**Hand-over after the visit to the drugstore chain**

They want a rechargeable nose and ear hair trimmer under their own label, 300,000 a year. Their present one pulls hairs and comes back full of clippings. It sells in the middle of the shelf: it should feel cool and solid in the hand, in black, but it is no luxury article.

What they ask for:

- Tip: at most 8.5 mm across over the first 8 mm, so that it enters a nostril. Skin must not reach a moving edge. It stays below 43 °C after five minutes' running.
- Size, with the tip covered for the washbag: at most 140 mm long and 28 mm across, measured over everything that sticks out. At most 60 g.
- Use: three minutes, twice a week, for five years, without sharpening or adjustment.
- At least 90 minutes on a charge, and full again within 3 hours from any USB Type-C supply, with a sign that it is charging. Plug bodies go up to 12.35 x 6.5 mm and are pushed in with up to 20 N. The battery must meet IEC 62133-2.
- One hand holds it and switches it. It stays on until switched off.
- Cleaning: the user gets at the cutting parts without tools and rinses what comes off under the tap. The handle is wiped, not washed, but clippings and drips from the cutting end must not reach the motor.
- The tip's cover must not be levered off by other things in the bag.
- It stands on end on a bathroom shelf.

Our side: we have injection moulding, also round inserts, pad printing, ultrasonic welding, assembly lines and a toolroom. Our usual suppliers do turning, stamping, deep drawing, grinding, hardening, die casting, powder metal, tube work, springs, rubber, plating, anodising, painting, circuit boards, motors and batteries.

**Design reasoning**

**What the numbers ask for**

Three minutes twice a week for five years is 3 x 2 x 52 x 5 = 1,560 minutes, or 26 hours. That is little for a small brushed motor. The hard points are the tip, which must cut cleanly inside 8.5 mm without getting warm, and the cleaning, which asks for a drive that comes apart after each use and still runs true.

For the cutter I weigh a reciprocating comb against a rotating blade inside a slotted tube. The comb needs a crank or eccentric between motor and blade, and it shakes a 60 g handle. A rotating blade sits straight on the motor's axis, and the tube round it keeps skin away. I take the rotating one.

A size 030 motor turns at 8,000 rpm and takes 0.75 W at 3.7 V. If half of that reaches the shaft, I have 0.375 W / 838 rad/s = 0.45 mNm.

Ninety minutes at 0.75 W is 1.13 Wh. An AAA-size nickel cell of 1.2 V and 800 mAh holds 0.96 Wh, which is too little. A 14500 lithium cell has plenty, but at about 20 g it would take the trimmer to 63 g. A 10440 lithium cell holds 3.7 V x 0.35 Ah = 1.3 Wh at 9 g. I buy it with its protection circuit and a thermistor. It sees only some 15 full charges in the five years, so I build it in.

**One line from socket to tip**

Cell beside motor would make a short trimmer, but 12 mm of motor, 10.3 mm of cell and two walls of 2.2 mm come to 26.7 mm. A thumb piece 2 mm proud then breaks the 28 mm limit. So everything lies in line: USB socket at the foot, cell, motor, head. That gives 123 mm bare, and a body of 23 mm.

A moulded barrel would not feel cool or solid. I use a black anodised aluminium tube, 23 x 0.8 mm and 92 mm long, sawn from stock. It can't hold the inner parts, so two ABS half shells do, parted along the axis. Motor, cell and board are laid in from the side, the halves are cemented, and the tube slides over and hoops them. A raised bed on the front half fills the tube's cutout, which keys and stops the tube. Four ribs centre it, with a 0.2 mm gap for glue at its foot.

The halves also share the seat and lock of the head, so a step between them would tilt the head. Two keys close under the neck fix their height. The four pins lower down float along the axis, because two mouldings never shrink quite alike.

**A blade that seats itself**

The guard is 7.5 mm across and stands 9 mm out of the head. Hair enters through a 3.5 mm port and nine slots 0.5 mm wide. The blade is a U of 0.3 mm steel whose two horns run under the crown. A blade with no gap at the side and none at the end would need pairing with its guard. I let it seat on its ends only, pushed up by a spring, and leave 0.015 mm at the side, twice the scatter of grinding.

The slots must not catch the horns. With an odd number, the two horns never cross the same part of a slot together. The slots also run 1.2 mm beside the axis, so the edges close from the inside outward, like scissors: a horn's flat end reaches each tooth about as it leaves the last, and its sloping shoulder leaves about 5 degrees later.

The spring's force is a bargain. At 1 N, dry drag would be 1 N x 2.3 mm x 0.3 = 0.69 mNm, more than the motor has. I choose 0.25 mm wire, eight coils of 3.8 mm outside diameter, pressed from 5.8 to 4 mm: about 0.095 N/mm x 1.8 mm = 0.17 N. Dry drag is then 0.12 mNm, which is 0.1 W of heat at the tip, and half that when oiled. The same spring takes up wear.

Guard and blade are hardened 420 stainless. A drawn cup with nine sawn slots takes too many press and saw steps, so the guard is metal injection moulded with its slots and ground inside. The blade is stamped and ground. Each is moulded into its plastic: the guard into the ABS head shell, the blade into an acetal rotor.

**Taking the head off**

A push-on head would rely on friction to stay square. Mine turns 30 degrees. Two lugs on a ring in the head run under 6 degree slopes in the neck and draw the ring down on a flat seat; two spring arms click into vees. The blade's drag turns the head shut.

The cutter stays on the handle, open to a brush. Its rotor slides on a flatted key and floats 0.7 mm each way, and two hooks snap under the coupling's disc, so a firm pull frees it. The head is open right through for rinsing. Below the coupling, a silicone lip on the 1.5 mm motor shaft keeps clippings and drips out of the handle.

**The thumb**

A bought slide switch with a 2 mm detented stroke stays on by itself. If only the button moved, its slot in the panel would lie partly open and collect hair. So button, panel and slider move as one, and the panel covers the slit at both ends of travel. The slit's ends stop the slider; the knob has 0.25 mm of play each way in its socket, so the thumb's force doesn't land on the switch at the stops. The button is chromed ABS, and its two pegs are heat-staked behind the acetal slider, which clamps the panel.

**Charging, cover and assembly**

The board carries the USB-C socket and a linear charger of 180 mA, both left undrawn. A clear guide brings its lamp to the foot, beside the largest plug body. Notches in the board's edges sit round posts of the rear shell and take the plug's push.

The cap is polypropylene. Three nibs snap behind a bead at the head's foot. Alone they could be levered off, so an inner skirt also fits round the head's top.

At this volume all plastic parts are injection moulded. Assembly runs:

1. Panel, slider and button go on the front shell, and the pegs are staked.
2. Seal, coupling and spring go on the motor shaft, and the leads are soldered.
3. Motor, cell and board are laid in, and the rear shell is cemented on.
4. The tube goes on from below, then the foot plug with its light guide.
5. Cutter, head and cap follow.

**Check against the brief**

- Tip: met, 7.5 mm across over 9 mm, against 8.5 mm over 8 mm. Keeping skin off the blade is to be tested: the wall at the 0.5 mm slots is only 0.25 to 0.4 mm thick, and the 3.5 mm port is only 0.4 mm deep. So is the 43 °C: I estimate a rise of about 10 K. The horns stand 3.7 mm apart, 0.1 mm clear of the port on each side, so that skin dipping into it meets no edge; at 3.2 mm their inner corners would reach just inside it. With 0.6 mm slots, the flat end would leave one tooth about 3 degrees before it reached the next. Slots of 0.5 mm close that gap.
- Size: met, 127 mm with the cap on and 25 mm from the tube's back to the button's dots, where 140 and 28 mm are allowed.
- Mass: met, 52 g as drawn; the undrawn electronics and leads weigh less than the 8 g left up to 60 g.
- Running time: met on paper, 1.3 Wh / 0.75 W = 104 minutes with a new cell. Below 90 / 104 = 87% of its capacity it misses, and five years can cost a cell more than that. The supplier's ageing figures, and the power drawn with the seal's drag, must settle whether it needs more capacity.
- Charging: about two and a half hours by estimate, to be tested. The lamp shows it. To charge from any Type-C supply, the board needs 5.1 kΩ from each of the socket's CC pins to ground, not in the model yet.
- Plug force: to be tested. The notches' rounded inner corners meet the posts before their flat sides bear, so the load starts on a small area. The socket's solder joints need the same test.
- IEC 62133-2: to be tested, on the bought cell.
- Five years without sharpening: to be tested. 0.17 N is a light force, and clean cutting of coarse hair needs proof.
- One-hand switching: met, the thumb slides the panel 2 mm and the detent keeps it on. Tool-free cleaning: met, the head turns 30 degrees and lifts off.
- Clippings and drips from the head: the lip closes the neck, to be tested. Drips that run down the outside can still enter the switch slit beside the motor, so a seal must be added between panel and bed.
- Cap: the skirt overlaps the head by 2 mm; holding in a bag is to be tested.
- Standing: met. The centre of mass lies about 60 mm up and, because of the cell, a little forward of the axis, so on a flat 10 mm across it would tip forward at about 4 degrees. The foot plug's flat is 18 mm across: that adds 4 mm / 60 mm to the slope it bears, and makes it nearly 8 degrees.
- Price: not costed.

Some weak spots are still open. The switch slit and USB socket aren't sealed, so a washed handle will fail and must be marked "wipe only". A stalled motor has no fuse of its own. That can't stay, as the motor would heat up in a closed handle with the cell: the board needs a resettable fuse that carries the running 0.75 W / 3.7 V = 0.2 A and trips at the stall current, still to be measured, on a nearly empty cell too. Such a fuse trips only at about twice the current it holds; if the motor stalls at less, an electronic cut-off must take its place. The cell can't be replaced, but EU law asks for replaceable cells from February 2027: the buyer must name the markets, and for the EU the glued tube, the foot plug and the cemented halves must be made to come apart. The guard's teeth are free at the port, and how hard a push bends one on to the blade is to be tested. The lugs' 0.02 mm of tightness is finer than first mouldings hold, so their steel is trimmed at tool try-out.

The model below has neither fuse nor cut-off against a stalled motor, so that need is missed. Before release the stall current must be measured, and the one that suits it put on the board.

design.py (build123d, millimetres) builds the pieces and their assembly, and ends with product, the parts list, where each made piece names the folder of its shop programs. Its other words: bodies: what moves as one, the first standing still; joins: how the copies of a body hold; joints: a tree, each at 0 in the pose drawn; after: joints that move first; holds_by: the pair that keeps a setting, or hand, or load; stops: copies that meet at the end of a range; followers: pushed along until they touch; springs: their two ends; cables: drawn only; order: each copy with the way it comes from, and how far; show: about six seconds of the product at work; set: formed after fitting; comes_out: pulls right out; beside: lies by the product; limbs: a latch, tab or flap that bends as part of its piece; yearly: how many are made in a year; spec: the ratings, loads, sizes and flows of such a product; turn: leaves its place by turning.

FILE: design.py
"""Rechargeable rotary nose and ear hair trimmer, with its cap beside it."""
from functools import cache
from math import radians, sin, tan

from build123d import *


FRONT = Plane.XZ  # its normal points at the user; a "depth" is measured from the axis along it
WALL, DRAFT, PLAY = 1.2, 0.6, 0.1

# Sleeve
SLEEVE_D, SLEEVE_WALL, SLEEVE_L, SLEEVE_Z = 23, 0.8, 92, 3
FOOT_ROUND, TOP_BREAK = 0.6, 0.2
CUTOUT_W, CUTOUT_L, CUTOUT_ROUND = 12.3, 30, 0.5
HEAD_Z = SLEEVE_Z + SLEEVE_L

# Head shell, from its lower rim
HEAD_H, HEAD_TOP_R, HEAD_FOOT_R = 19, 6.4, 9.7
BEAD_R, BEAD_Z, CONE_R, CONE_Z = 10, 1.5, 9.55, 2.1
STEP_Z, STEP_R, STEP = 8, 8.65, 0.75
GROOVE_ANGLES = (-18, 18, 162, 198)
GROOVE_Z, GROOVE_R, GROOVE_DEEP = 3.9, 1, 0.35

# Guard and cutter
GUARD_D, GUARD_H, GUARD_OUT, GUARD_ROUND = 7.5, 10.6, 9, 1.3
SLOTS, SLOT_W, SLOT_L, SLOT_TURN = 9, 0.5, 2.5, -26  # an odd number: when one horn passes a slot, the other is on a tooth
SLOT_SKEW = 1.2  # so far beside the axis that a horn's end reaches each tooth before it leaves the last, and cuts like scissors
GUARD_WALL, GUARD_DRAFT, PORT_D, FLANGE_D, FLANGE_ROUND = 0.5, 0.25, 3.5, 10, 0.6  # as moulded
GUARD_BORE, CROWN_T, TAPER, TAPER_L, CORNER = 7, 0.4, 8, 2.35, 0.45  # as ground: the bore narrows toward the crown
GUARD_SEAT = HEAD_H + GUARD_OUT - GUARD_H
BLADE_T, BLADE_H, EDGE_L, BEVEL, LAND, BLADE_STOCK = 0.3, 3.2, 2.2, 45, 0.1, 0.05
SIDE_GAP = 0.015  # a side, at taper and shoulder: twice the scatter of grinding, so that the blade always seats on its end
THROAT_W, THROAT_Y, SHANK_W, SHANK_L, ANCHOR_D = 3.7, 1, 3, 3, 1.5  # the horns stand clear of the port, where skin can dip in
ROTOR_D, ROTOR_H, COLLAR_D, SOCKET_L = 5, 11.2, 7.4, 7.2
JOURNAL_Z, JOURNAL_L, JOURNAL_PLAY = 5.7, 4.5, 0.12
ROTOR_Z = HEAD_Z + HEAD_H + GUARD_OUT - CROWN_T - BLADE_H - ROTOR_H
BLADE_IN_ROTOR = Location((0, 0, ROTOR_H), (90, 0, 0))
SPRING_WIRE, SPRING_D, SPRING_COILS, SPRING_FREE, SPRING_L = 0.25, 3.8, 8, 5.8, 4  # 0.2 N on the blade
SPRING_Z = ROTOR_Z - SPRING_L
HUB_D, DISC_D, DISC_T, SPIGOT_L, SPIGOT_GRIP = 3.6, 5, 0.8, 0.6, 0.2
KEY_D, KEY_T, KEY_L, KEY_POINT, KEY_PLAY = 3, 1.9, 10.2, 1, 0.07
HOOK_W, HOOK_T, BARB, BARB_L, FLOAT = 2, 0.8, 0.35, 1.2, 0.7  # the cutter floats so far each way on the key
HOOK_X, HOOK_L = DISC_D / 2 + 2 * PLAY, SPRING_L + DISC_T + FLOAT

# Twist lock
NECK_R, NECK_BORE_R, NECK_H, TRACK_R, SEAT_R = 5.8, 3.6, 5.5, 4.7, 8.5
SHOULDER_Z = HEAD_Z - 2 * PLAY
LUG_R, LUG_H, LUG_ARC, LUG_ROUND, TWIST, LIFT = 4.85, 2.6, 24, 0.2, 30, 30
RAMP, LUG_TIGHT = 6, 0.02  # lugs and grooves slope, and draw the ring's foot down on the flat seat round the neck
RING_BORE_R, RING_FOOT_R, RING_TOP_R, RING_H, CEMENT_GAP = NECK_R + PLAY, 8.6, 7.5, 7, 0.03
GATE_FLAT = 7.9  # a flat on the ring keeps its gate's vestige off the cemented seat
ARM_T, ARM_Z, ARM_TOP, ARM_SLIT = 1.3, 0.2, 4.6, 1
ARM_ROOT, ARM_TIP, ARM_GAP = 26, 111, 10  # degrees from a lug
NUB_R, NUB_BITE, NUB_PRELOAD, VEE = 0.4, 0.4, 0.15, 64
NUB_X = NECK_R - NUB_BITE + NUB_R  # seated in its vee

# Switch panel, button and slider
BUTTON_Z, BUTTON_W, BUTTON_L, BUTTON_DEPTH = 75.4, 5.7, 11.7, 12
DOT_D, DOT_H, DOT_PITCH, DOT_ROW, DOT_CORNER = 0.9, 0.25, 1.5, 1.75, (1.25, 4.1)
PANEL_W, PANEL_R, PANEL_GAP, PANEL_CLEAR = 12, 12.1, 5.2, 0.3
RIM_W, RIM_L, RIM_DEPTH, RIM_ROUND = 9, 15.2, 12.7, 0.5
STROKE, PEG_D, PEG_PITCH, BOSS_D, STAKE_D, STAKE_H = 2, 1.8, 6, 3.7, 3.2, 0.85
SLIDER_W, SLIDER_DEPTH, FORK_W, FORK_DEPTH = 7, 7.4, 4.8, 4.5
FORK_PLAY = 0.25  # each side of the knob: the slit's ends stop the thumb, and the switch's detent takes the knob home
BED_R = 11  # the panel rides on a raised bed of the chassis, which keys and stops the sleeve by its cutout

# Bottom plug
PLUG_H, PLUG_DOME, PLUG_FLAT_R, PLUG_CROWN = 4, 0.9, 9, 48
TABS, TAB_ARC, TAB_T, TAB_L = 4, 26, 1, 3
LAMP_X, LAMP_Z, LAMP_CLEAR, GUIDE_W, WINDOW_Y = -6.2, 4, 1.1, 1.6, -4.4  # the window clears a 12.35 x 6.5 USB-C plug

# Bought units
MOTOR_D, MOTOR_FLATS, MOTOR_L, MOTOR_Z = 15.5, 12, 18.6, 93.2  # size 030 can
SHAFT_D, SHAFT_FLAT, SHAFT_L, FLAT_L = 1.5, 0.25, 10, 3.5
COUPLING_Z = MOTOR_Z + SHAFT_L - FLAT_L
TAG_X, TAG_Y, TAG_L = (3.6, 6), -1, 2
CELL_D, CELL_L, CELL_Z, CELL_DEPTH = 10.3, 46, 16, 4.05  # size 10440 with its protection circuit
BAY_D, BAY_L = 10.6, 46.6  # takes the largest such cell, 10.5 x 46.5
SWITCH_Z, SWITCH_W, SWITCH_L, SWITCH_H, KNOB, KNOB_H = 67.8, 4.4, 8.6, 4.7, 2, 5  # SS12D07
KNOB_Z = SWITCH_Z - STROKE / 2  # off
USB_W, USB_H, USB_Z = 8.94, 3.2, 0.2  # shell of a USB Type-C socket, mouth 8.34 x 2.56

# Board and chassis, at their heights over the floor
BOARD_W, BOARD_T, BOARD_Z, BOARD_TOP, BOARD_FACE = 15, 1, 1.4, 74.2, 2.5
BOARD_BACK = BOARD_FACE + BOARD_T
WIRE_PADS = {"cell +": (-5, 64.6), "cell -": (-5, 68.2), "thermistor": (-5, 71.4), "motor +": (5, 69.8), "motor -": (5, 66.2)}
PAD_W, PAD_L, PAD_T = 6, 22, 2  # drawn free; the cell squeezes it by 30%
PAD_OUTLINE = [(x * PAD_W / 2, y * PAD_L / 2, 1) for x, y in ((1, -1), (1, 1), (-1, 1), (-1, -1))]
GLUE_GAP = 0.2
BODY_R = SLEEVE_D / 2 - SLEEVE_WALL - GLUE_GAP
ROOM_R = BODY_R - WALL
NECK_TOP = HEAD_Z + NECK_H
THROAT_R, GLAND_H, SEAL_H, LIP_T, LIP_GRIP = HUB_D / 2 + 3 * PLAY, 1.6, 1.8, 0.5, 0.2  # the shaft seal, drawn free, and its groove
SEAL_ROOM, SEAL_ROUND = 0.2, 0.85  # the squeezed rim spreads outward into this room, so the lip stays clear of the coupling
SEAL_Z = NECK_TOP - 1 - GLAND_H / 2
GLAND = [(THROAT_R, SEAL_Z + GLAND_H / 2), (NECK_BORE_R, SEAL_Z + GLAND_H / 2 - PLAY), (NECK_BORE_R, SEAL_Z - GLAND_H / 2 + PLAY),
         (THROAT_R, SEAL_Z - GLAND_H / 2), (THROAT_R, SEAL_Z - GLAND_H / 2 - 1), (NECK_BORE_R, SEAL_Z - GLAND_H / 2 - WALL, 0.4)]
ROOM = [(THROAT_R, NECK_TOP), *GLAND, (NECK_BORE_R, SHOULDER_Z - 1.1, 0.4), (ROOM_R, SHOULDER_Z - 1.4, 0.5), (ROOM_R, PLUG_H)]  # end faces slope, for draft
CENTRING_X, CENTRING_W, CENTRING_LEAD = 7.5, 0.6, 3  # ribs that centre the sleeve
SLIDER_WAY = SLIDER_W + 0.6
MOTOR_RIBS, CELL_RIBS, SOCKET_RIB = (78, 90), (25, 53), 10
PIN_D, PIN_L, PIN_X, PIN_Z, POST = 1.4, 2, 8, (20, 58), 3.6
PINS = [(side * PIN_X, z) for side in (-1, 1) for z in PIN_Z]
PIN_FLOAT = 0.5  # the cover's holes are so much longer, for the halves' unequal shrinkage
REGISTER_X, REGISTER_Z, REGISTER_T = 8.5, MOTOR_RIBS[-1], 1.2  # two keys under the neck keep the halves of the head's seat and lock level
REGISTER_PLAY, REGISTER_LEAD = 0.02, 0.3  # along the axis; the keys go in wet with cement
NECK_GATE = (4.1, 0, NECK_TOP - PLAY)  # each half is gated on the neck's free top, outside the sweep of the rotor's hooks

# Cap
CAP_X, CAP_H, CAP_DOME = 42.5, 32, 1.6
CAP_TOP_R, CAP_MOUTH_R = 10.55, 10.85
CAP_WALL, CAP_CATCH, NIBS, NIB_ARC, NIB_Z = 0.7, 0.2, 3, 12, 0.6
SKIRT_R, SKIRT_Z = 6.75, 17  # an inner skirt fits round the head's top, so that the cap can't be levered off


def profile(*corners, plane=FRONT):
    """A closed outline through (x, y) or (x, y, corner radius)."""
    with BuildSketch(plane) as outline:
        Polygon(*[corner[:2] for corner in corners], align=None)
        for x, y, radius in (corner for corner in corners if len(corner) == 3):
            fillet(outline.vertices().sort_by_distance((x, y, 0))[0], radius)
    return outline.sketch


def sector(arc, *corners):
    """A section swept through arc degrees, centred on the front."""
    with BuildPart() as swept:
        revolve(profile(*corners), Axis.Z, arc)
    return swept.part.rotate(Axis.Z, -90 - arc / 2)


def tongue(width, bottom, top):
    """An upright outline with a round lower end."""
    with BuildSketch(FRONT) as outline:
        with Locations((0, bottom + width / 2)):
            Circle(width / 2)
            Rectangle(width, top - bottom - width / 2, align=(Align.CENTER, Align.MIN))
    return outline.sketch


def make_sleeve():
    outer, inner = SLEEVE_D / 2, SLEEVE_D / 2 - SLEEVE_WALL
    with BuildPart() as sleeve:
        revolve(profile((inner, 0), (outer, 0, FOOT_ROUND), (outer, SLEEVE_L, TOP_BREAK), (inner, SLEEVE_L)), Axis.Z)
        extrude(tongue(CUTOUT_W, SLEEVE_L - CUTOUT_L, SLEEVE_L), SLEEVE_D, mode=Mode.SUBTRACT)
        with BuildSketch(FRONT), Locations((0, SLEEVE_L - CUTOUT_ROUND)):  # the cutout's rounded corners
            Rectangle(CUTOUT_W + 2 * CUTOUT_ROUND, 2 * CUTOUT_ROUND, align=(Align.CENTER, Align.MIN))
            with GridLocations(CUTOUT_W + 2 * CUTOUT_ROUND, 0, 2, 1):
                Circle(CUTOUT_ROUND, mode=Mode.SUBTRACT)
        extrude(amount=SLEEVE_D, mode=Mode.SUBTRACT)
    return sleeve.part


def make_cap():
    bore, eave = CAP_MOUTH_R - CAP_WALL, CAP_H - CAP_DOME
    nib = sector(NIB_ARC, (bore + PLAY, 0), (bore + PLAY, CONE_Z), (BEAD_R - CAP_CATCH, NIB_Z + PLAY), (BEAD_R - CAP_CATCH, NIB_Z))
    skirt = profile((SKIRT_R, SKIRT_Z, 0.2), (SKIRT_R + CAP_WALL, SKIRT_Z), (SKIRT_R + CAP_WALL + 0.13, eave + 0.4), (SKIRT_R - 0.13, eave + 0.4), plane=Plane.XY)
    with BuildPart() as cap:
        with BuildSketch(FRONT) as section:
            with BuildLine():
                wall = Polyline((CAP_TOP_R, eave), (CAP_MOUTH_R, 0), (bore, 0), (CAP_TOP_R - CAP_WALL, eave - CAP_WALL))
                TangentArc((0, CAP_H), wall @ 0, tangent=(1, 0))
                TangentArc((0, CAP_H - 0.9), wall @ 1, tangent=(1, 0))
                Line((0, CAP_H), (0, CAP_H - 0.9))
            make_face()
            fillet(section.vertices().filter_by_position(Axis.Y, eave - WALL, eave + PLAY), 0.5)
            add(skirt)
        revolve(axis=Axis.Z)
        with PolarLocations(0, NIBS):  # the mouth bends out of round as the nibs pass the head's bead
            add(nib)
    return cap.part


def guard_cup():
    """The guard as moulded, without port and slots. Its inside follows the taper, on which the mould's slot ribs shut."""
    outer, inner, ceiling = GUARD_D / 2, GUARD_D / 2 - GUARD_WALL, GUARD_H - GUARD_WALL
    lean, narrowing = GUARD_OUT * tan(radians(GUARD_DRAFT)), TAPER_L * tan(radians(TAPER))
    with BuildPart() as cup:
        revolve(profile((0, GUARD_H), (0, ceiling), (inner - narrowing, ceiling, GUARD_WALL), (inner - lean, ceiling - TAPER_L),
                        (inner, 0, FLANGE_ROUND + GUARD_WALL), (FLANGE_D / 2, 0), (FLANGE_D / 2, GUARD_WALL), (outer, GUARD_WALL, FLANGE_ROUND),
                        (outer, GUARD_H - GUARD_OUT), (outer - lean, GUARD_H, GUARD_ROUND)), Axis.Z)
    return cup.part


def taper_r(depth):
    """The radius of the guard's taper, so far under its crown."""
    return GUARD_BORE / 2 - (TAPER_L - depth) * tan(radians(TAPER))


def shear_line(top, depth=TAPER_L):
    """The guard's taper and shoulder, as ground. The blade follows them with a gap, and its end takes the spring's force."""
    return [(taper_r(depth), top - depth), (taper_r(CORNER), top - CORNER), (taper_r(CORNER) - CORNER, top)]


def guard_blank():
    """As sintered, with grinding stock inside."""
    with BuildPart() as slot:
        extrude(Pos(X=SLOT_SKEW) * tongue(SLOT_W, GUARD_H - SLOT_L, GUARD_H), GUARD_D)
    with BuildPart() as blank:
        add(guard_cup())
        with Locations((0, 0, GUARD_H)):
            Hole(PORT_D / 2)
        with PolarLocations(0, SLOTS, SLOT_TURN):
            add(slot.part, mode=Mode.SUBTRACT)
    return blank.part


def make_guard():
    ceiling = GUARD_H - CROWN_T
    with BuildPart() as guard:
        add(guard_blank())
        revolve(profile((0, 0), (GUARD_BORE / 2, 0), *shear_line(ceiling), (0, ceiling)), Axis.Z, mode=Mode.SUBTRACT)
    return guard.part


def cutting_edge():
    """A horn's leading face lies beside the axis, on a chord of the guard."""
    sag = BLADE_T**2 / (8 * taper_r(0))
    return [(x - sag - SIDE_GAP, y) for x, y in shear_line(BLADE_H, BLADE_H + 1)]


def blade_outline():
    """As stamped, with grinding stock on its edges."""
    edge = [(x + BLADE_STOCK, y + BLADE_STOCK, 0.15) for x, y in shear_line(BLADE_H, EDGE_L)]
    half = [(SHANK_W / 2, -SHANK_L, 0.5), (SHANK_W / 2, 0, 0.2), (ROTOR_D / 2 + 0.5, 0, 0.2), *edge,
            (THROAT_W / 2, BLADE_H + BLADE_STOCK, 0.15), (THROAT_W / 2, THROAT_Y, 0.8)]
    return half + [(-x, y, radius) for x, y, radius in reversed(half)]


def blade_blank():
    with BuildPart() as blank:
        extrude(profile(*blade_outline(), plane=Plane.XY), BLADE_T / 2, both=True)
        with Locations((0, -SHANK_L / 2)):
            Hole(ANCHOR_D / 2)
    return blank.part


def make_blade():
    horn = profile((0, -1), *cutting_edge(), (0, BLADE_H), plane=Plane.XY.offset(BLADE_T / 2 - LAND))
    with BuildPart() as ground:  # what is ground off one horn: the edge keeps a land to run on, with the bevel behind it
        with Locations((THROAT_W / 2, 0)):
            Box(GUARD_D, GUARD_D, BLADE_T, align=(Align.MIN, Align.CENTER, Align.CENTER))
        extrude(horn, LAND, mode=Mode.SUBTRACT)
        extrude(horn, -BLADE_T, taper=90 - BEVEL, mode=Mode.SUBTRACT)
    with BuildPart() as blade:
        add(blade_blank())
        add([ground.part, ground.part.rotate(Axis.Y, 180)], mode=Mode.SUBTRACT)
    return blade.part


def key_section(play=0):
    with BuildSketch() as section:
        Circle(KEY_D / 2 + play)
        Rectangle(2 * KEY_D, KEY_T + 2 * play, mode=Mode.INTERSECT)
    return section.sketch


def make_rotor():
    """Its hooks snap over the coupling's disc, so the cutter stays on its key when the head comes off; a firm pull frees it."""
    stem, journal, barb, tip = ROTOR_D / 2, (GUARD_BORE - JOURNAL_PLAY) / 2, DISC_D / 2 - BARB, -HOOK_L - BARB_L
    leg = profile((stem, 0.5), (stem, 0), (HOOK_X, 0, 0.15), (HOOK_X, 0.14 - HOOK_L), (barb, -0.25 - HOOK_L), (barb, -0.45 - HOOK_L),
                  (HOOK_X, tip), (HOOK_X + HOOK_T, tip), (HOOK_X + HOOK_T, 0.5))
    with BuildPart() as rotor:
        revolve(profile((0, JOURNAL_Z), (journal, JOURNAL_Z, 0.2), (journal, JOURNAL_Z + JOURNAL_L), (stem, ROTOR_H), (0, ROTOR_H)), Axis.Z)
        Box(ROTOR_D + 2 * PLAY, GUARD_D, 2 * ROTOR_H, mode=Mode.INTERSECT)  # clippings fall past the journal's flats
        revolve(profile((0, 0), (COLLAR_D / 2, 0), (COLLAR_D / 2, 1), (stem, 1.3, 0.4), (stem, JOURNAL_Z), (0, JOURNAL_Z)), Axis.Z)
        mirror(extrude(leg, HOOK_W / 2, both=True), Plane.YZ)
        extrude(key_section(KEY_PLAY), SOCKET_L, taper=DRAFT, mode=Mode.SUBTRACT)
        add(BLADE_IN_ROTOR * blade_blank(), mode=Mode.SUBTRACT)
    return rotor.part


def make_spring():
    with BuildPart() as spring:
        with BuildSketch():
            Circle(SPRING_D / 2)
            Circle(SPRING_D / 2 - SPRING_WIRE, mode=Mode.SUBTRACT)
        extrude(amount=SPRING_L)
    return spring.part


def shaft_section(tight=0):
    with BuildSketch() as section:
        Circle((SHAFT_D - tight) / 2)
        with Locations((SHAFT_D - SHAFT_FLAT, 0)):
            Rectangle(SHAFT_D, SHAFT_D, mode=Mode.SUBTRACT)
    return section.sketch


def make_coupling():
    """Its disc seats the spring, whose end coil is stretched over the spigot."""
    spigot, foot, root = (SPRING_D + SPIGOT_GRIP) / 2 - SPRING_WIRE, COUPLING_Z - SPRING_Z, SPRING_L - FLOAT
    with BuildPart() as coupling:
        extrude(key_section(), KEY_L, taper=DRAFT)
        revolve(profile((0.7, KEY_L), (KEY_D / 2, KEY_L - KEY_POINT), (KEY_D / 2, KEY_L)), Axis.Z, mode=Mode.SUBTRACT)
        revolve(profile((0, foot), (HUB_D / 2 - 0.05, foot), (HUB_D / 2, -DISC_T, 0.2), (DISC_D / 2, -DISC_T), (DISC_D / 2, 0), (spigot, 0),
                        (spigot, SPIGOT_L), (KEY_D / 2, 2 * SPIGOT_L), (KEY_D / 2, root), (0, root)), Axis.Z)
        extrude(Pos(Z=foot) * shaft_section(tight=0.05), FLAT_L, mode=Mode.SUBTRACT)
    return coupling.part


def make_shaft_seal():
    """The neck's groove squeezes its rim; its greased lip points at the wet side and runs on the round part of the motor's shaft."""
    lip, inner, outer, half = (SHAFT_D - LIP_GRIP) / 2, THROAT_R + PLAY, NECK_BORE_R - SEAL_ROOM, SEAL_H / 2
    with BuildPart() as seal:
        revolve(profile((lip, PLAY), (inner, -LIP_T), (inner, -half, 0.2), (outer, -half, SEAL_ROUND), (outer, half, SEAL_ROUND), (inner, half, 0.2),
                        (inner, PLAY, 0.2), (lip, PLAY + LIP_T)), Axis.Z)
    return seal.part


def make_head_shell():
    tube, flange, throat, ceiling = GUARD_D / 2, FLANGE_D / 2, GUARD_D / 2 + FLANGE_ROUND, GUARD_SEAT - 1
    outside = [(HEAD_FOOT_R, 0), (BEAD_R, BEAD_Z), (CONE_R, CONE_Z), (STEP_R, STEP_Z, 0.25), (STEP_R - STEP, STEP_Z), (HEAD_TOP_R, HEAD_H, 0.7)]
    # Bed of the guard's flange, funnel for the cutter, chamber for clippings and seat of the lock ring
    inside = [(tube, HEAD_H), (tube, GUARD_SEAT + GUARD_WALL, FLANGE_ROUND), (flange, GUARD_SEAT + GUARD_WALL), (flange, GUARD_SEAT),
              (throat, GUARD_SEAT), (throat, ceiling), (HEAD_TOP_R - 0.8, ceiling - 0.6, 0.4), (STEP_R - STEP - 1.1, RING_H), (RING_TOP_R, RING_H), (RING_FOOT_R, 0)]
    slope = Vector(STEP_R - CONE_R, 0, STEP_Z - CONE_Z)
    foot = Vector(CONE_R + GROOVE_R - GROOVE_DEEP, 0, CONE_Z) + slope * ((GROOVE_Z - CONE_Z) / slope.Z)
    with BuildPart(Plane(foot, x_dir=(0, 1, 0), z_dir=slope)) as groove:
        Sphere(GROOVE_R)
        Cylinder(GROOVE_R, STEP_Z, align=(Align.CENTER, Align.CENTER, Align.MIN))
    with BuildPart() as shell:
        revolve(profile(*outside, *inside), Axis.Z)
        with Locations([Rot(Z=angle) for angle in GROOVE_ANGLES]):
            add(groove.part, mode=Mode.SUBTRACT)
    return shell.part


def ramp(height, turn=0):
    """The slope of a lug that stands turn degrees from the front, and of the groove's roof over it."""
    return Plane((0, 0, height), z_dir=Vector(0, 0, 1).rotate(Axis.Y, -RAMP).rotate(Axis.Z, turn))

def lug_window():
    """The relief over a lug, through which the mould forms its upper face."""
    low = LUG_H - 0.3
    return sector(LUG_ARC + 6, (LUG_R - 0.6, low), (RING_BORE_R + 0.1, low), (RING_BORE_R + 0.2, RING_H), (LUG_R - 1, RING_H))


def arm_sector(end, *corners):
    """A section swept from a detent arm's root to end."""
    return sector(end - ARM_ROOT, *corners).rotate(Axis.Z, (ARM_ROOT + end) / 2)


def arm_window(bottom=0, top=ARM_TOP + ARM_SLIT, reach=BODY_R):
    """The gap in the lock ring's wall in which a detent arm springs."""
    return arm_sector(ARM_TIP + ARM_GAP, (LUG_R, bottom), (reach, bottom), (reach, top), (LUG_R, top))

def make_lock_ring():
    """It is open right through, so that a brush reaches the inside of the guard."""
    bore = RING_BORE_R
    lug = sector(LUG_ARC, (LUG_R, 0), (RING_TOP_R, 0), (RING_TOP_R, NECK_H), (LUG_R, NECK_H))
    lug = lug.fillet(LUG_ROUND, lug.edges().filter_by(Axis.Z).sort_by_distance((0, 0, 0))[:2])
    lug = lug.split(ramp(LUG_H + LUG_TIGHT), Keep.BOTTOM)
    arm = arm_sector(ARM_TIP, (bore + 0.05, ARM_Z), (bore + ARM_T - 0.05, ARM_Z), (bore + ARM_T, ARM_TOP), (bore, ARM_TOP))
    windows = [lug_window(), arm_window()]
    flat = profile((GATE_FLAT, 0), (RING_FOOT_R, 0), (RING_FOOT_R, RING_H), (GATE_FLAT - PLAY, RING_H), plane=Plane.YZ)
    with BuildPart() as ring:
        revolve(profile((bore + 0.05, 0), (RING_FOOT_R - CEMENT_GAP, 0), (RING_TOP_R - CEMENT_GAP, RING_H), (bore + 0.3, RING_H), (bore, ARM_TOP)), Axis.Z)
        extrude(flat, RING_FOOT_R, both=True, mode=Mode.SUBTRACT)
        with PolarLocations(0, 2):
            add(windows, mode=Mode.SUBTRACT)
            add([lug, arm])
        with BuildSketch(Plane.XY.offset(ARM_TOP)), PolarLocations(NUB_X - NUB_PRELOAD + NUB_R, 2, TWIST / 2):
            SlotOverall(4 * NUB_R, 2 * NUB_R)  # the nubs click into the neck's vees; they are drawn free
        extrude(amount=ARM_Z - ARM_TOP, taper=DRAFT)
    return ring.part


def ribs(heights, crest, gap=0, thickness=WALL):
    """Cross ribs that rise from the wall to the depth crest, with a gap in the middle."""
    with BuildPart() as webs:
        with BuildSketch(FRONT.offset(BODY_R)), Locations([(0, z) for z in heights]):
            Rectangle(2 * BODY_R, thickness)
            if gap:
                Rectangle(gap, thickness, mode=Mode.SUBTRACT)
        extrude(amount=crest - BODY_R, taper=DRAFT)
        Cylinder(BODY_R - WALL / 2, 2 * HEAD_Z, mode=Mode.INTERSECT)
    return webs.part


def motor_section(play=0):
    with BuildSketch() as section:
        Circle((MOTOR_D + play) / 2)
        Rectangle(MOTOR_D + 1, MOTOR_FLATS + play, mode=Mode.INTERSECT)
    return section.sketch


def seam_notches():
    """Half in the chassis and half in the cover: vees for the lock ring's nubs."""
    apex, half = NUB_X - NUB_R / sin(radians(VEE / 2)), tan(radians(VEE / 2))
    with BuildPart() as notches:
        vee = profile((apex, 0), (apex + 1, -half), (apex + 1, half), plane=Plane.XY.offset(HEAD_Z))
        mirror(extrude(vee, NECK_H), Plane.YZ)
    return notches.part


def centring_ribs():
    """They start flush, to lead the sleeve on, and keep its glue gap even."""
    crest, top = BODY_R + GLUE_GAP, SHOULDER_Z - CENTRING_LEAD
    with BuildPart() as rails:
        revolve(profile((BODY_R - PLAY, PLUG_H + 1), (crest, PLUG_H + CENTRING_LEAD), (crest, top - 1), (BODY_R - PLAY, top)), -Axis.Z, 180)
        with BuildSketch(), GridLocations(2 * CENTRING_X, 0, 2, 1):
            Rectangle(CENTRING_W, SLEEVE_D)
        extrude(amount=top, mode=Mode.INTERSECT)
    return rails.part


@cache
def half_shell():
    """What chassis and cover share: wall, neck with its lock groove, motor seat, posts and notches."""
    motor_end, arc, beyond = MOTOR_Z - MOTOR_L, LUG_ARC + TWIST, NECK_R + 1
    groove = [(TRACK_R, HEAD_Z), (beyond, HEAD_Z), (beyond, NECK_TOP), (TRACK_R, NECK_TOP)]
    track = sector(arc, *groove).split(ramp(HEAD_Z + LUG_H, -TWIST / 2), Keep.BOTTOM)
    entry = Pos(Z=LUG_H) * sector(arc / 2 + 1, *groove)
    with BuildPart() as half:
        add(ribs(MOTOR_RIBS, 0, SLIDER_WAY))
        add(ribs([motor_end - WALL / 2], BOARD_BACK, SLIDER_WAY))
        add(ribs([*PIN_Z, REGISTER_Z], 0, 2 * PIN_X - POST, POST))
        extrude(Pos(Z=motor_end) * motor_section(PLAY), MOTOR_L, mode=Mode.SUBTRACT)  # seat of the 030 can
        revolve(profile((BODY_R, PLUG_H), (BODY_R, SHOULDER_Z - PLAY, 0.2), (SEAT_R, SHOULDER_Z), (SEAT_R, HEAD_Z), (NECK_R, HEAD_Z),
                        (NECK_R, NECK_TOP - 0.2, 1.2), *ROOM), -Axis.Z, 180)
        add(centring_ribs())
        add([track, entry.rotate(Axis.Z, arc / 4 + 0.5)], mode=Mode.SUBTRACT)
        add(seam_notches(), mode=Mode.SUBTRACT)
    return half.part


def make_chassis():
    with BuildPart() as bed:
        revolve(profile((ROOM_R + 0.5, 0), (BED_R, 0), (BED_R, SHOULDER_Z - PLAY, 0.2), (ROOM_R + 0.5, SHOULDER_Z - 0.07)), Axis.Z)
        extrude(tongue(CUTOUT_W - PLAY, HEAD_Z - CUTOUT_L, HEAD_Z), SLEEVE_D, mode=Mode.INTERSECT)
    with BuildPart() as chassis:
        add(ribs(CELL_RIBS, 0))
        centre = CELL_DEPTH - (BAY_D - CELL_D) / 2
        with BuildSketch(Plane.XY.offset(CELL_Z)), Locations((0, -centre)):  # cradle of the 10440 cell
            Circle(BAY_D / 2)
            Polygon((-BAY_D / 2, 0), (BAY_D / 2, 0), (BAY_D / 2 + PLAY, centre), (-BAY_D / 2 - PLAY, centre), align=None)
        extrude(amount=CELL_L, mode=Mode.SUBTRACT)
        add(ribs([CELL_Z + CELL_L / 2 + end * (BAY_L + WALL) / 2 for end in (-1, 1)], CELL_DEPTH + 1.6))
        add([half_shell(), bed.part])
        with BuildSketch(FRONT), Locations([(side * (BOARD_W / 2 - 1), z) for side in (-1, 1) for z in CELL_RIBS]):
            Rectangle(2, 0.95)  # these keep the board from lifting off the cover's ribs
        extrude(amount=2 * PLAY - BOARD_FACE)
        with BuildSketch(FRONT), Locations(PINS):
            Circle(PIN_D / 2)
        extrude(amount=-PIN_L)
        with BuildSketch(FRONT), Locations([(side * REGISTER_X, REGISTER_Z) for side in (-1, 1)]):
            Rectangle(REGISTER_T, REGISTER_T)
        extrude(amount=-PIN_L)
        chamfer(chassis.edges(Select.LAST).group_by(Axis.Y)[-1], REGISTER_LEAD)
        with BuildSketch(FRONT), Locations((0, BUTTON_Z + STROKE / 2)):  # the slit, whose ends stop the slider
            SlotOverall(PEG_PITCH + BOSS_D + STROKE, BOSS_D + 3 * PLAY, rotation=90)
        extrude(amount=PANEL_R, mode=Mode.SUBTRACT)
    return chassis.part


def locating_holes():
    """The keys' notches locate the cover at the neck. The pins below float along the axis: in slots on one side, in open holes on the other."""
    hole = PIN_D + PLAY
    with BuildPart() as holes:
        with BuildSketch(FRONT):
            with Locations((0, REGISTER_Z)):
                Rectangle(2 * REGISTER_X + REGISTER_T + PLAY, REGISTER_T + REGISTER_PLAY)
            with Locations(PINS[:2]):
                SlotOverall(hole + PIN_FLOAT, hole, rotation=90)
            with Locations(PINS[2:]):
                Circle((hole + PIN_FLOAT) / 2)
        extrude(amount=PIN_L + 0.5)
    return holes.part


def make_chassis_cover():
    with BuildPart() as cover:
        add(half_shell())
        add(ribs([SOCKET_RIB, *CELL_RIBS], BOARD_BACK, SLIDER_WAY))  # the board lies on these
        add(locating_holes(), mode=Mode.SUBTRACT)
    return cover.part


def make_bottom_plug():
    floor, spigot, tip = WALL, ROOM_R - CEMENT_GAP, PLUG_H + TAB_L
    tab = sector(TAB_ARC, (spigot - TAB_T - PLAY, floor), (ROOM_R + PLAY, floor), (ROOM_R + PLAY, PLUG_H), (spigot, PLUG_H), (spigot, tip, 0.5), (spigot - TAB_T, tip))
    with BuildPart() as plug:
        with BuildSketch(FRONT) as section:
            with BuildLine():
                wall = Polyline((PLUG_FLAT_R, 0), (0, 0), (0, floor), (BOARD_W / 2 - 0.5, floor), (ROOM_R, floor + 0.6), (ROOM_R, PLUG_H),
                                (BODY_R, PLUG_H), (BODY_R - 0.05, PLUG_DOME))
                RadiusArc(wall @ 1, wall @ 0, PLUG_CROWN)
            make_face()
            fillet(section.vertices().filter_by_position(Axis.X, ROOM_R, BODY_R).filter_by_position(Axis.Y, 0, PLUG_H / 2), 0.3)
        revolve(axis=Axis.Z)
        with PolarLocations(0, TABS):  # the tabs centre it in the chassis
            add(tab)
        with BuildSketch():  # openings for the USB Type-C socket and the charging lamp
            with Locations((0, BOARD_FACE - USB_H / 2)):
                RectangleRounded(USB_W + 0.5, USB_H + 0.5, 0.6)
            with Locations((LAMP_X, WINDOW_Y)):
                Rectangle(GUIDE_W + 2 * CEMENT_GAP, GUIDE_W + 2 * CEMENT_GAP)
        extrude(amount=PLUG_H, mode=Mode.SUBTRACT)
    return plug.part


def make_light_guide():
    """It faces the lamp, turns its light down at a 45 degree mirror and fills the plug's window; a foot sets its height."""
    entry, near, far = BOARD_FACE - LAMP_CLEAR, WINDOW_Y + GUIDE_W / 2, WINDOW_Y - GUIDE_W / 2
    low, high = LAMP_Z - GUIDE_W / 2, LAMP_Z + GUIDE_W / 2
    with BuildPart() as guide:
        with BuildSketch(Plane.YZ):
            Polygon((entry, low), (entry, high), (near, high), (far, low), (far, WALL / 2), (near, WALL / 2), (near, low), align=None)
            with Locations((0, WALL)):
                Rectangle(WALL, low - WALL, align=(Align.CENTER, Align.MIN))
        extrude(amount=GUIDE_W / 2, both=True)
    return guide.part


def make_switch_panel():
    back, bottom = BED_R + PLAY, HEAD_Z - CUTOUT_L + PANEL_CLEAR
    with BuildPart() as panel:
        extrude(tongue(PANEL_W, bottom - BUTTON_Z, HEAD_Z - PANEL_GAP - BUTTON_Z), RIM_DEPTH)
        Cylinder(PANEL_R, 2 * CUTOUT_L, mode=Mode.INTERSECT)
        fillet(panel.faces().sort_by(Axis.Y)[0].edges(), 0.25)
        with BuildSketch(FRONT.offset(back)):
            SlotOverall(RIM_L, RIM_W, rotation=90)
        extrude(amount=RIM_DEPTH - back, taper=25)
        fillet(panel.edges(Select.NEW).filter_by(lambda edge: edge.center().Y < -back) + panel.faces().sort_by(Axis.Y)[0].edges(), RIM_ROUND)
        with BuildSketch(FRONT.offset(BUTTON_DEPTH)):
            SlotOverall(BUTTON_L + 0.6, BUTTON_W + 0.6, rotation=90)
        extrude(amount=WALL, mode=Mode.SUBTRACT)
        Cylinder(back, 2 * CUTOUT_L, mode=Mode.SUBTRACT)
        extrude(peg_circles(PEG_D + 2 * PLAY), RIM_DEPTH, mode=Mode.SUBTRACT)
    return panel.part


def peg_circles(diameter, depth=0):
    with BuildSketch(FRONT.offset(depth)) as circles, GridLocations(0, PEG_PITCH, 1, 2):
        Circle(diameter / 2)
    return circles.sketch


def make_button(staked=True):
    """Its pegs pass through panel and slider; before staking they are longer and have no heads."""
    face, ball = BUTTON_DEPTH + WALL, (DOT_D**2 / 4 + DOT_H**2) / (2 * DOT_H)
    dots = [(0, row * DOT_PITCH) for row in range(-3, 4)]
    dots += [(side * DOT_ROW, row * DOT_PITCH) for side in (-1, 1) for row in range(-2, 3)]
    dots += [(side * DOT_CORNER[0], end * DOT_CORNER[1]) for side in (-1, 1) for end in (-1, 1)]
    with BuildPart() as button:
        with BuildSketch(FRONT.offset(BUTTON_DEPTH)):
            SlotOverall(BUTTON_L, BUTTON_W, rotation=90)
        extrude(amount=WALL)
        fillet(button.faces().sort_by(Axis.Y)[0].edges(), 0.5)
        with Locations([(x, ball - face - DOT_H, z) for x, z in dots]):
            Sphere(ball)
        extrude(peg_circles(PEG_D, SLIDER_DEPTH), BUTTON_DEPTH - SLIDER_DEPTH)
        end_d = STAKE_D if staked else PEG_D
        extrude(peg_circles(end_d, SLIDER_DEPTH), -STAKE_H * (STAKE_D / end_d) ** 2)
    return button.part


def knob_socket():
    """It is narrowest at its mouth, so that it bears low on the knob."""
    with BuildPart() as socket:
        with BuildSketch(FRONT.offset(FORK_DEPTH)), Locations((0, KNOB_Z - BUTTON_Z)):
            Rectangle(KNOB + 6 * PLAY, KNOB + 2 * FORK_PLAY)
        extrude(amount=ROOM_R - FORK_DEPTH, taper=-2)
    return socket.part


def make_slider():
    knob = KNOB_Z - BUTTON_Z
    bottom, top = knob - FORK_W / 2, PEG_PITCH
    with BuildPart() as slider:
        with BuildSketch(FRONT.offset(SLIDER_DEPTH)), Locations((0, (bottom + top) / 2)):
            RectangleRounded(SLIDER_W, top - bottom, 1)
        extrude(amount=ROOM_R)
        Cylinder(ROOM_R - 2 * PLAY, 2 * CUTOUT_L, mode=Mode.INTERSECT)
        extrude(peg_circles(BOSS_D, SLIDER_DEPTH), ROOM_R)  # the bosses run in the slit and carry the panel
        Cylinder(BED_R + PLAY, 2 * CUTOUT_L, mode=Mode.INTERSECT)
        with BuildSketch(FRONT.offset(SLIDER_DEPTH)), Locations((0, knob)):
            RectangleRounded(FORK_W, FORK_W, 0.6)
        extrude(amount=FORK_DEPTH - SLIDER_DEPTH)
        add(knob_socket(), mode=Mode.SUBTRACT)
        extrude(peg_circles(PEG_D + 2 * PLAY), RIM_DEPTH, mode=Mode.SUBTRACT)
    return slider.part


def board_outline():
    """Its notches sit round the cover's posts and take the push of the USB plug."""
    edge, root, half = BOARD_W / 2, PIN_X - POST / 2 - PLAY, POST / 2 + PLAY
    side = [(edge, BOARD_Z, 1.5)]
    for z in PIN_Z:
        side += [(edge, z - half), (root, z - half, 0.5), (root, z + half, 0.5), (edge, z + half)]
    side += [(edge, BOARD_TOP, 1)]
    return profile(*side, *[(-x, *rest) for x, *rest in reversed(side)], plane=Plane.XY)


def make_board():
    with BuildPart() as board:
        extrude(board_outline(), BOARD_T)
    return board.part


def make_cell_pad():
    with BuildPart() as pad:
        extrude(profile(*PAD_OUTLINE, plane=Plane.XY), PAD_T)
    return pad.part


def make_motor():
    with BuildPart() as motor:
        extrude(motor_section(), -MOTOR_L)
        fillet(motor.edges().group_by(Axis.Z)[-1], 0.5)
        with Locations((0, 0, -MOTOR_L / 2)):  # bearing bosses
            Cylinder(2.25, MOTOR_L + 1)
        with BuildSketch(Plane.XY.offset(-MOTOR_L)), Locations([(x, TAG_Y) for x in TAG_X]):
            Rectangle(1.2, 0.3)
        extrude(amount=-TAG_L)
        Hole(SHAFT_D / 2 + 0.02, MOTOR_L - 1)
    return motor.part


def make_motor_shaft():
    with BuildPart() as shaft:
        extrude(shaft_section(), SHAFT_L)
        with BuildSketch(Plane.XY.offset(1 - MOTOR_L)):
            Circle(SHAFT_D / 2)
        extrude(amount=MOTOR_L - 1 + SHAFT_L - FLAT_L)
    return shaft.part


def make_cell():
    with BuildPart() as cell:
        revolve(profile((0, 0), (CELL_D / 2, 0, 0.4), (CELL_D / 2, CELL_L, 0.4), (0, CELL_L)), Axis.Z)
    return cell.part


def make_switch():
    with BuildPart() as switch:
        with BuildSketch(FRONT):
            Rectangle(SWITCH_W, SWITCH_L)
        extrude(amount=SWITCH_H)
        with BuildSketch(FRONT.offset(SWITCH_H)):
            Rectangle(KNOB + PLAY, KNOB + STROKE)
        extrude(amount=-KNOB, mode=Mode.SUBTRACT)
    return switch.part


def make_switch_knob():
    with BuildPart() as knob:
        with BuildSketch(FRONT.offset(SWITCH_H - KNOB)):
            Rectangle(KNOB, KNOB)
        extrude(amount=KNOB + KNOB_H)
    return knob.part


def lead(pad, colour, start, way):
    """A lead from a terminal, which it leaves along z, to its hole in the board."""
    x, z = WIRE_PADS[pad]
    return {"d": 0.8, "finish": f"{colour} plastic", "through": [["frame", start, [0, 0, way]], ["frame", [x, BOARD_FACE, z], [0, 1, 0]]]}


def detent(name, side):
    """One of the lock ring's arms, which bends outward about its root."""
    root = Vector(0, -side * (RING_BORE_R + ARM_T / 2), ARM_TOP / 2).rotate(Axis.Z, ARM_ROOT + 2)
    tip = Vector(0, -side * (RING_BORE_R + ARM_T)).rotate(Axis.Z, ARM_TIP + 2)
    x, y = sorted((root.X, side * RING_FOOT_R)), sorted((root.Y, tip.Y))
    return {"name": name, "of": "Lock ring-1", "box": [[x[0], y[0], 0], [x[1], y[1], ARM_TOP + PLAY]],
            "at": root.rotate(Axis.Z, -TWIST / 2) + Vector(0, 0, HEAD_Z), "axis": [0, 0, -1], "range": [0, 5.8]}


def hook(name, side):
    """One of the rotor's hooks, which bends outward as it passes the coupling's disc."""
    x, root = sorted((side * HUB_D / 2, side * COLLAR_D / 2)), -3 * PLAY
    return {"name": name, "of": "Rotor-1", "box": [[x[0], -HOOK_W, -HOOK_L - BARB_L - PLAY], [x[1], HOOK_W, root]],
            "at": [side * (HOOK_X + HOOK_T / 2), 0, ROTOR_Z + root], "axis": [0, -side, 0], "range": [0, 3.7]}


if __name__ == "__main__":
    assembly = Compound(children=[
        Location() * make_chassis(),  # Chassis-1
        Location((0, 0, 0), (0, 0, 180)) * make_chassis_cover(),  # Chassis cover-1
        Location((0, 0, SLEEVE_Z)) * make_sleeve(),  # Sleeve-1
        Location() * make_bottom_plug(),  # Bottom plug-1
        Location((LAMP_X, 0, 0)) * make_light_guide(),  # Light guide-1
        Location((0, 0, BUTTON_Z)) * make_switch_panel(),  # Switch panel-1
        Location((0, 0, BUTTON_Z)) * make_button(),  # Button-1
        Location((0, 0, BUTTON_Z)) * make_slider(),  # Slider-1
        Location((0, BOARD_BACK, 0), (90, 0, 0)) * make_board(),  # Board-1
        Location((0, BOARD_FACE, SWITCH_Z)) * make_switch(),  # Slide switch-1
        Location((0, BOARD_FACE, KNOB_Z)) * make_switch_knob(),  # Switch knob-1
        Location((0, -CELL_DEPTH, CELL_Z)) * make_cell(),  # Cell-1
        Location((0, BOARD_FACE, CELL_Z + CELL_L / 2), (90, 0, 0)) * make_cell_pad(),  # Cell pad-1
        Location((0, 0, MOTOR_Z)) * make_motor(),  # Motor-1
        Location((0, 0, MOTOR_Z)) * make_motor_shaft(),  # Motor shaft-1
        Location((0, 0, SEAL_Z)) * make_shaft_seal(),  # Shaft seal-1
        Location((0, 0, SPRING_Z)) * make_coupling(),  # Coupling-1
        Location((0, 0, SPRING_Z)) * make_spring(),  # Spring-1
        Location((0, 0, ROTOR_Z)) * make_rotor(),  # Rotor-1
        Location((0, 0, ROTOR_Z)) * BLADE_IN_ROTOR * make_blade(),  # Blade-1
        Location((0, 0, HEAD_Z), (0, 0, -TWIST / 2)) * make_lock_ring(),  # Lock ring-1
        Location((0, 0, HEAD_Z)) * make_head_shell(),  # Head shell-1
        Location((0, 0, HEAD_Z + GUARD_SEAT)) * make_guard(),  # Guard-1
        Location((CAP_X, 0, 0)) * make_cap(),  # Cap-1
    ])

MOTOR = "DC motor size 030, 3.7 V 0.75 W, 8000 rpm, 1.5 x 10 mm shaft with a flatted end"
SWITCH = "slide switch SS12D07, 0.5 A 50 V, 2 mm travel with detent"
UP, DOWN, FORE, AFT = [0, 0, 1], [0, 0, -1], [0, -1, 0], [0, 1, 0]
TAG_Z, CELL_TOP = MOTOR_Z - MOTOR_L - TAG_L, CELL_Z + CELL_L

product = {
    "name": "Rechargeable nose hair trimmer",
    "yearly": 300000,

    "pieces": {
        "Chassis": {"folder": "chassis", "material": "ABS", "finish": "black plastic"},
        "Chassis cover": {"folder": "chassis_cover", "material": "ABS", "finish": "black plastic"},
        "Sleeve": {"folder": "sleeve", "material": "aluminium 6063-T6", "finish": "black anodised"},
        "Bottom plug": {"folder": "bottom_plug", "material": "ABS", "finish": "black plastic"},
        "Light guide": {"folder": "light_guide", "material": "acrylic", "finish": "clear"},
        "Switch panel": {"folder": "switch_panel", "material": "ABS", "finish": "matt black plastic"},
        "Button": {"folder": "button", "material": "ABS", "finish": "chrome", "set": True},
        "Slider": {"folder": "slider", "material": "acetal (POM)", "finish": "white plastic"},
        "Board": {"folder": "board", "material": "FR4", "finish": "green plastic"},
        "Cell pad": {"folder": "cell_pad", "material": "foam", "finish": "dark grey foam"},
        "Shaft seal": {"folder": "shaft_seal", "material": "silicone", "finish": "grey rubber"},
        "Coupling": {"folder": "coupling", "material": "acetal (POM)", "finish": "white plastic"},
        "Spring": {"folder": "spring", "material": "stainless spring steel 301", "finish": "stainless steel"},
        "Rotor": {"folder": "rotor", "material": "acetal (POM)", "finish": "black plastic"},
        "Blade": {"folder": "blade", "material": "stainless steel 420", "finish": "stainless steel"},
        "Lock ring": {"folder": "lock_ring", "material": "ABS", "finish": "black plastic"},
        "Head shell": {"folder": "head_shell", "material": "ABS", "finish": "black plastic"},
        "Guard": {"folder": "guard", "material": "stainless steel 420", "finish": "polished stainless steel"},
        "Cap": {"folder": "cap", "material": "PP", "finish": "black plastic"},
        "Slide switch": {"bought": SWITCH, "material": "steel", "finish": "zinc steel", "grams": 0.5},
        "Switch knob": {"bought": SWITCH, "material": "acetal (POM)", "finish": "black plastic", "grams": 0.05},
        "Cell": {"bought": "lithium-ion cell 10440, 3.7 V 350 mAh, with protection circuit, 10k NTC thermistor and three leads",
                 "material": "steel", "finish": "blue plastic", "grams": 9},
        "Motor": {"bought": MOTOR, "material": "steel", "finish": "zinc steel", "grams": 11},
        "Motor shaft": {"bought": MOTOR, "material": "steel", "finish": "steel", "grams": 0.3},
    },
    "bodies": {
        "frame": ["Chassis-1"],
        "slider": ["Switch panel-1", "Button-1", "Slider-1", "Switch knob-1"],
        "drive": ["Motor shaft-1", "Coupling-1", "Spring-1"],
        "head": ["Head shell-1", "Lock ring-1", "Guard-1"],
        "cutter": ["Rotor-1", "Blade-1"],
    },
    "joins": [
        ["Chassis cover-1", "Chassis-1", "glue"], ["Lock ring-1", "Head shell-1", "glue"],  # solvent cement, ABS on ABS
        ["Sleeve-1", "Chassis-1", "glue"], ["Sleeve-1", "Chassis cover-1", "glue"],  # a bead inside the sleeve's foot, which never passes the switch
        ["Bottom plug-1", "Chassis-1", "glue"], ["Bottom plug-1", "Chassis cover-1", "glue"], ["Light guide-1", "Bottom plug-1", "glue"],
        ["Button-1", "Slider-1", "stake"],  # this clamps the panel between them
        ["Slide switch-1", "Board-1", "solder"],
        ["Cell pad-1", "Board-1", "glue"],
        ["Coupling-1", "Motor shaft-1", "press"],  # the shaft's flat carries the torque
        ["Spring-1", "Coupling-1", "press"],
        ["Rotor-1", "Blade-1", "overmould"], ["Head shell-1", "Guard-1", "overmould"],
    ],
    "joints": [
        {"name": "switch", "type": "slide", "on": "frame", "moves": "slider", "at": [0, -BODY_R, BUTTON_Z], "axis": UP, "range": [0, STROKE],
         "holds_by": ["Switch knob-1", "Slide switch-1"]},
        {"name": "motor", "type": "hinge", "on": "frame", "moves": "drive", "at": [0, 0, MOTOR_Z], "axis": DOWN},  # its drag turns the head shut
        {"name": "lock", "type": "turn-slide", "on": "frame", "moves": "head", "at": [0, 0, HEAD_Z], "axis": UP,
         "range": {"turn": [0, TWIST], "slide": [0, LIFT]}, "after": {"lock.turn": TWIST}, "comes_out": True, "holds_by": ["Lock ring-1", "Chassis-1"]},
        {"name": "key", "type": "slide", "on": "drive", "moves": "cutter", "at": [0, 0, ROTOR_Z], "axis": UP, "range": [-FLOAT, FLOAT]},
    ],
    "stops": [
        {"joint": "switch", "at": 0, "between": ["Slider-1", "Chassis-1"]},
        {"joint": "switch", "at": STROKE, "between": ["Slider-1", "Chassis-1"]},
        {"joint": "key", "at": -FLOAT, "between": ["Rotor-1", "Coupling-1"]},
        {"joint": "key", "at": FLOAT, "between": ["right hook", "Coupling-1"]},
        {"joint": "key", "at": FLOAT, "between": ["left hook", "Coupling-1"]},
        {"joint": "lock.turn", "at": 0, "between": ["Lock ring-1", "Chassis-1"]},
        {"joint": "lock.turn", "at": TWIST, "between": ["Lock ring-1", "Chassis-1"]},
    ],
    "limbs": [detent("right detent", 1), detent("left detent", -1), hook("right hook", 1), hook("left hook", -1)],
    "followers": [
        {"joint": "key", "between": ["Blade-1", "Guard-1"], "toward": 1},
        {"joint": "right detent", "between": ["Lock ring-1", "Chassis cover-1", "Chassis-1"], "toward": -1},
        {"joint": "left detent", "between": ["Lock ring-1", "Chassis-1", "Chassis cover-1"], "toward": -1},
    ],
    "springs": [{"copy": "Spring-1", "from": ["drive", [0, 0, SPRING_Z]], "to": ["cutter", [0, 0, ROTOR_Z]]}],
    "cables": [
        lead("motor +", "red", [TAG_X[0], TAG_Y, TAG_Z], -1),
        lead("motor -", "black", [TAG_X[1], TAG_Y, TAG_Z], -1),
        lead("cell +", "red", [-3.6, 1.5 - CELL_DEPTH, CELL_TOP], 1),
        lead("cell -", "black", [-3.6, -CELL_DEPTH, CELL_TOP], 1),
        lead("thermistor", "white", [-3.6, -1 - CELL_DEPTH, CELL_TOP], 1),
    ],
    "order": [
        {"put": ["Chassis-1"]},
        {"put": ["Slider-1"], "from": AFT, "travel": 20},
        {"put": ["Switch panel-1"], "from": FORE, "travel": 15},
        {"put": ["Button-1"], "from": FORE, "travel": 15},
        {"group": "motor unit", "steps": [
            {"put": ["Motor-1", "Motor shaft-1"]},
            {"put": ["Shaft seal-1"], "from": UP, "travel": 10},
            {"put": ["Coupling-1"], "from": UP, "travel": 10},
            {"put": ["Spring-1"], "from": UP, "travel": 20}]},
        {"put": ["@motor unit"], "from": AFT, "travel": 20},
        {"put": ["Cell-1"], "from": AFT, "travel": 20},
        {"group": "board unit", "steps": [
            {"put": ["Board-1"]},
            {"put": ["Slide switch-1", "Switch knob-1"], "from": FORE, "travel": 10},
            {"put": ["Cell pad-1"], "from": FORE, "travel": 15}]},
        {"put": ["@board unit"], "from": AFT, "travel": 20},
        {"put": ["Chassis cover-1"], "from": AFT, "travel": 20},
        {"put": ["Sleeve-1"], "from": DOWN, "travel": 100},
        {"group": "plug unit", "steps": [{"put": ["Bottom plug-1"]}, {"put": ["Light guide-1"], "from": UP, "travel": 15}]},
        {"put": ["@plug unit"], "from": DOWN, "travel": 20},
        # Rotor and head shell aren't pushed on, but moulded round blade and guard
        {"group": "cutter unit", "steps": [{"put": ["Blade-1"]}, {"put": ["Rotor-1"], "from": DOWN, "travel": 10}]},
        {"put": ["@cutter unit"], "from": UP, "travel": 15},
        {"group": "head unit", "steps": [
            {"put": ["Guard-1"]},
            {"put": ["Head shell-1"], "from": DOWN, "travel": 15},
            {"put": ["Lock ring-1"], "from": DOWN, "travel": 15}]},
        {"put": ["@head unit"], "from": UP, "travel": 35, "turn": {"at": [0, 0, HEAD_Z], "axis": UP, "angle": TWIST}},
        {"put": ["Cap-1"], "from": UP, "travel": 40},
    ],
    "show": [
        {"move": {"switch": STROKE}, "seconds": 0.5},
        {"move": {"motor": 2160}, "seconds": 2.5, "steady": True},
        {"move": {"switch": 0}, "seconds": 0.5},
        {"move": {"lock.turn": TWIST}, "seconds": 0.6},
        {"move": {"lock.slide": LIFT}, "seconds": 0.9},
        {"move": {"lock.slide": 0}, "seconds": 0.9},
        {"move": {"lock.turn": 0}, "seconds": 0.6},
    ],
    "beside": ["Cap-1"],
    "spec": {"volts": 3.7, "watts": 0.75, "run_hours": 1.5, "grams": 52, "size": [None, None, HEAD_Z + HEAD_H + GUARD_OUT],
             "work": [{"drive": "switch", "by": "finger", "out": "switch", "travel": STROKE, "newtons": 3}]},
}
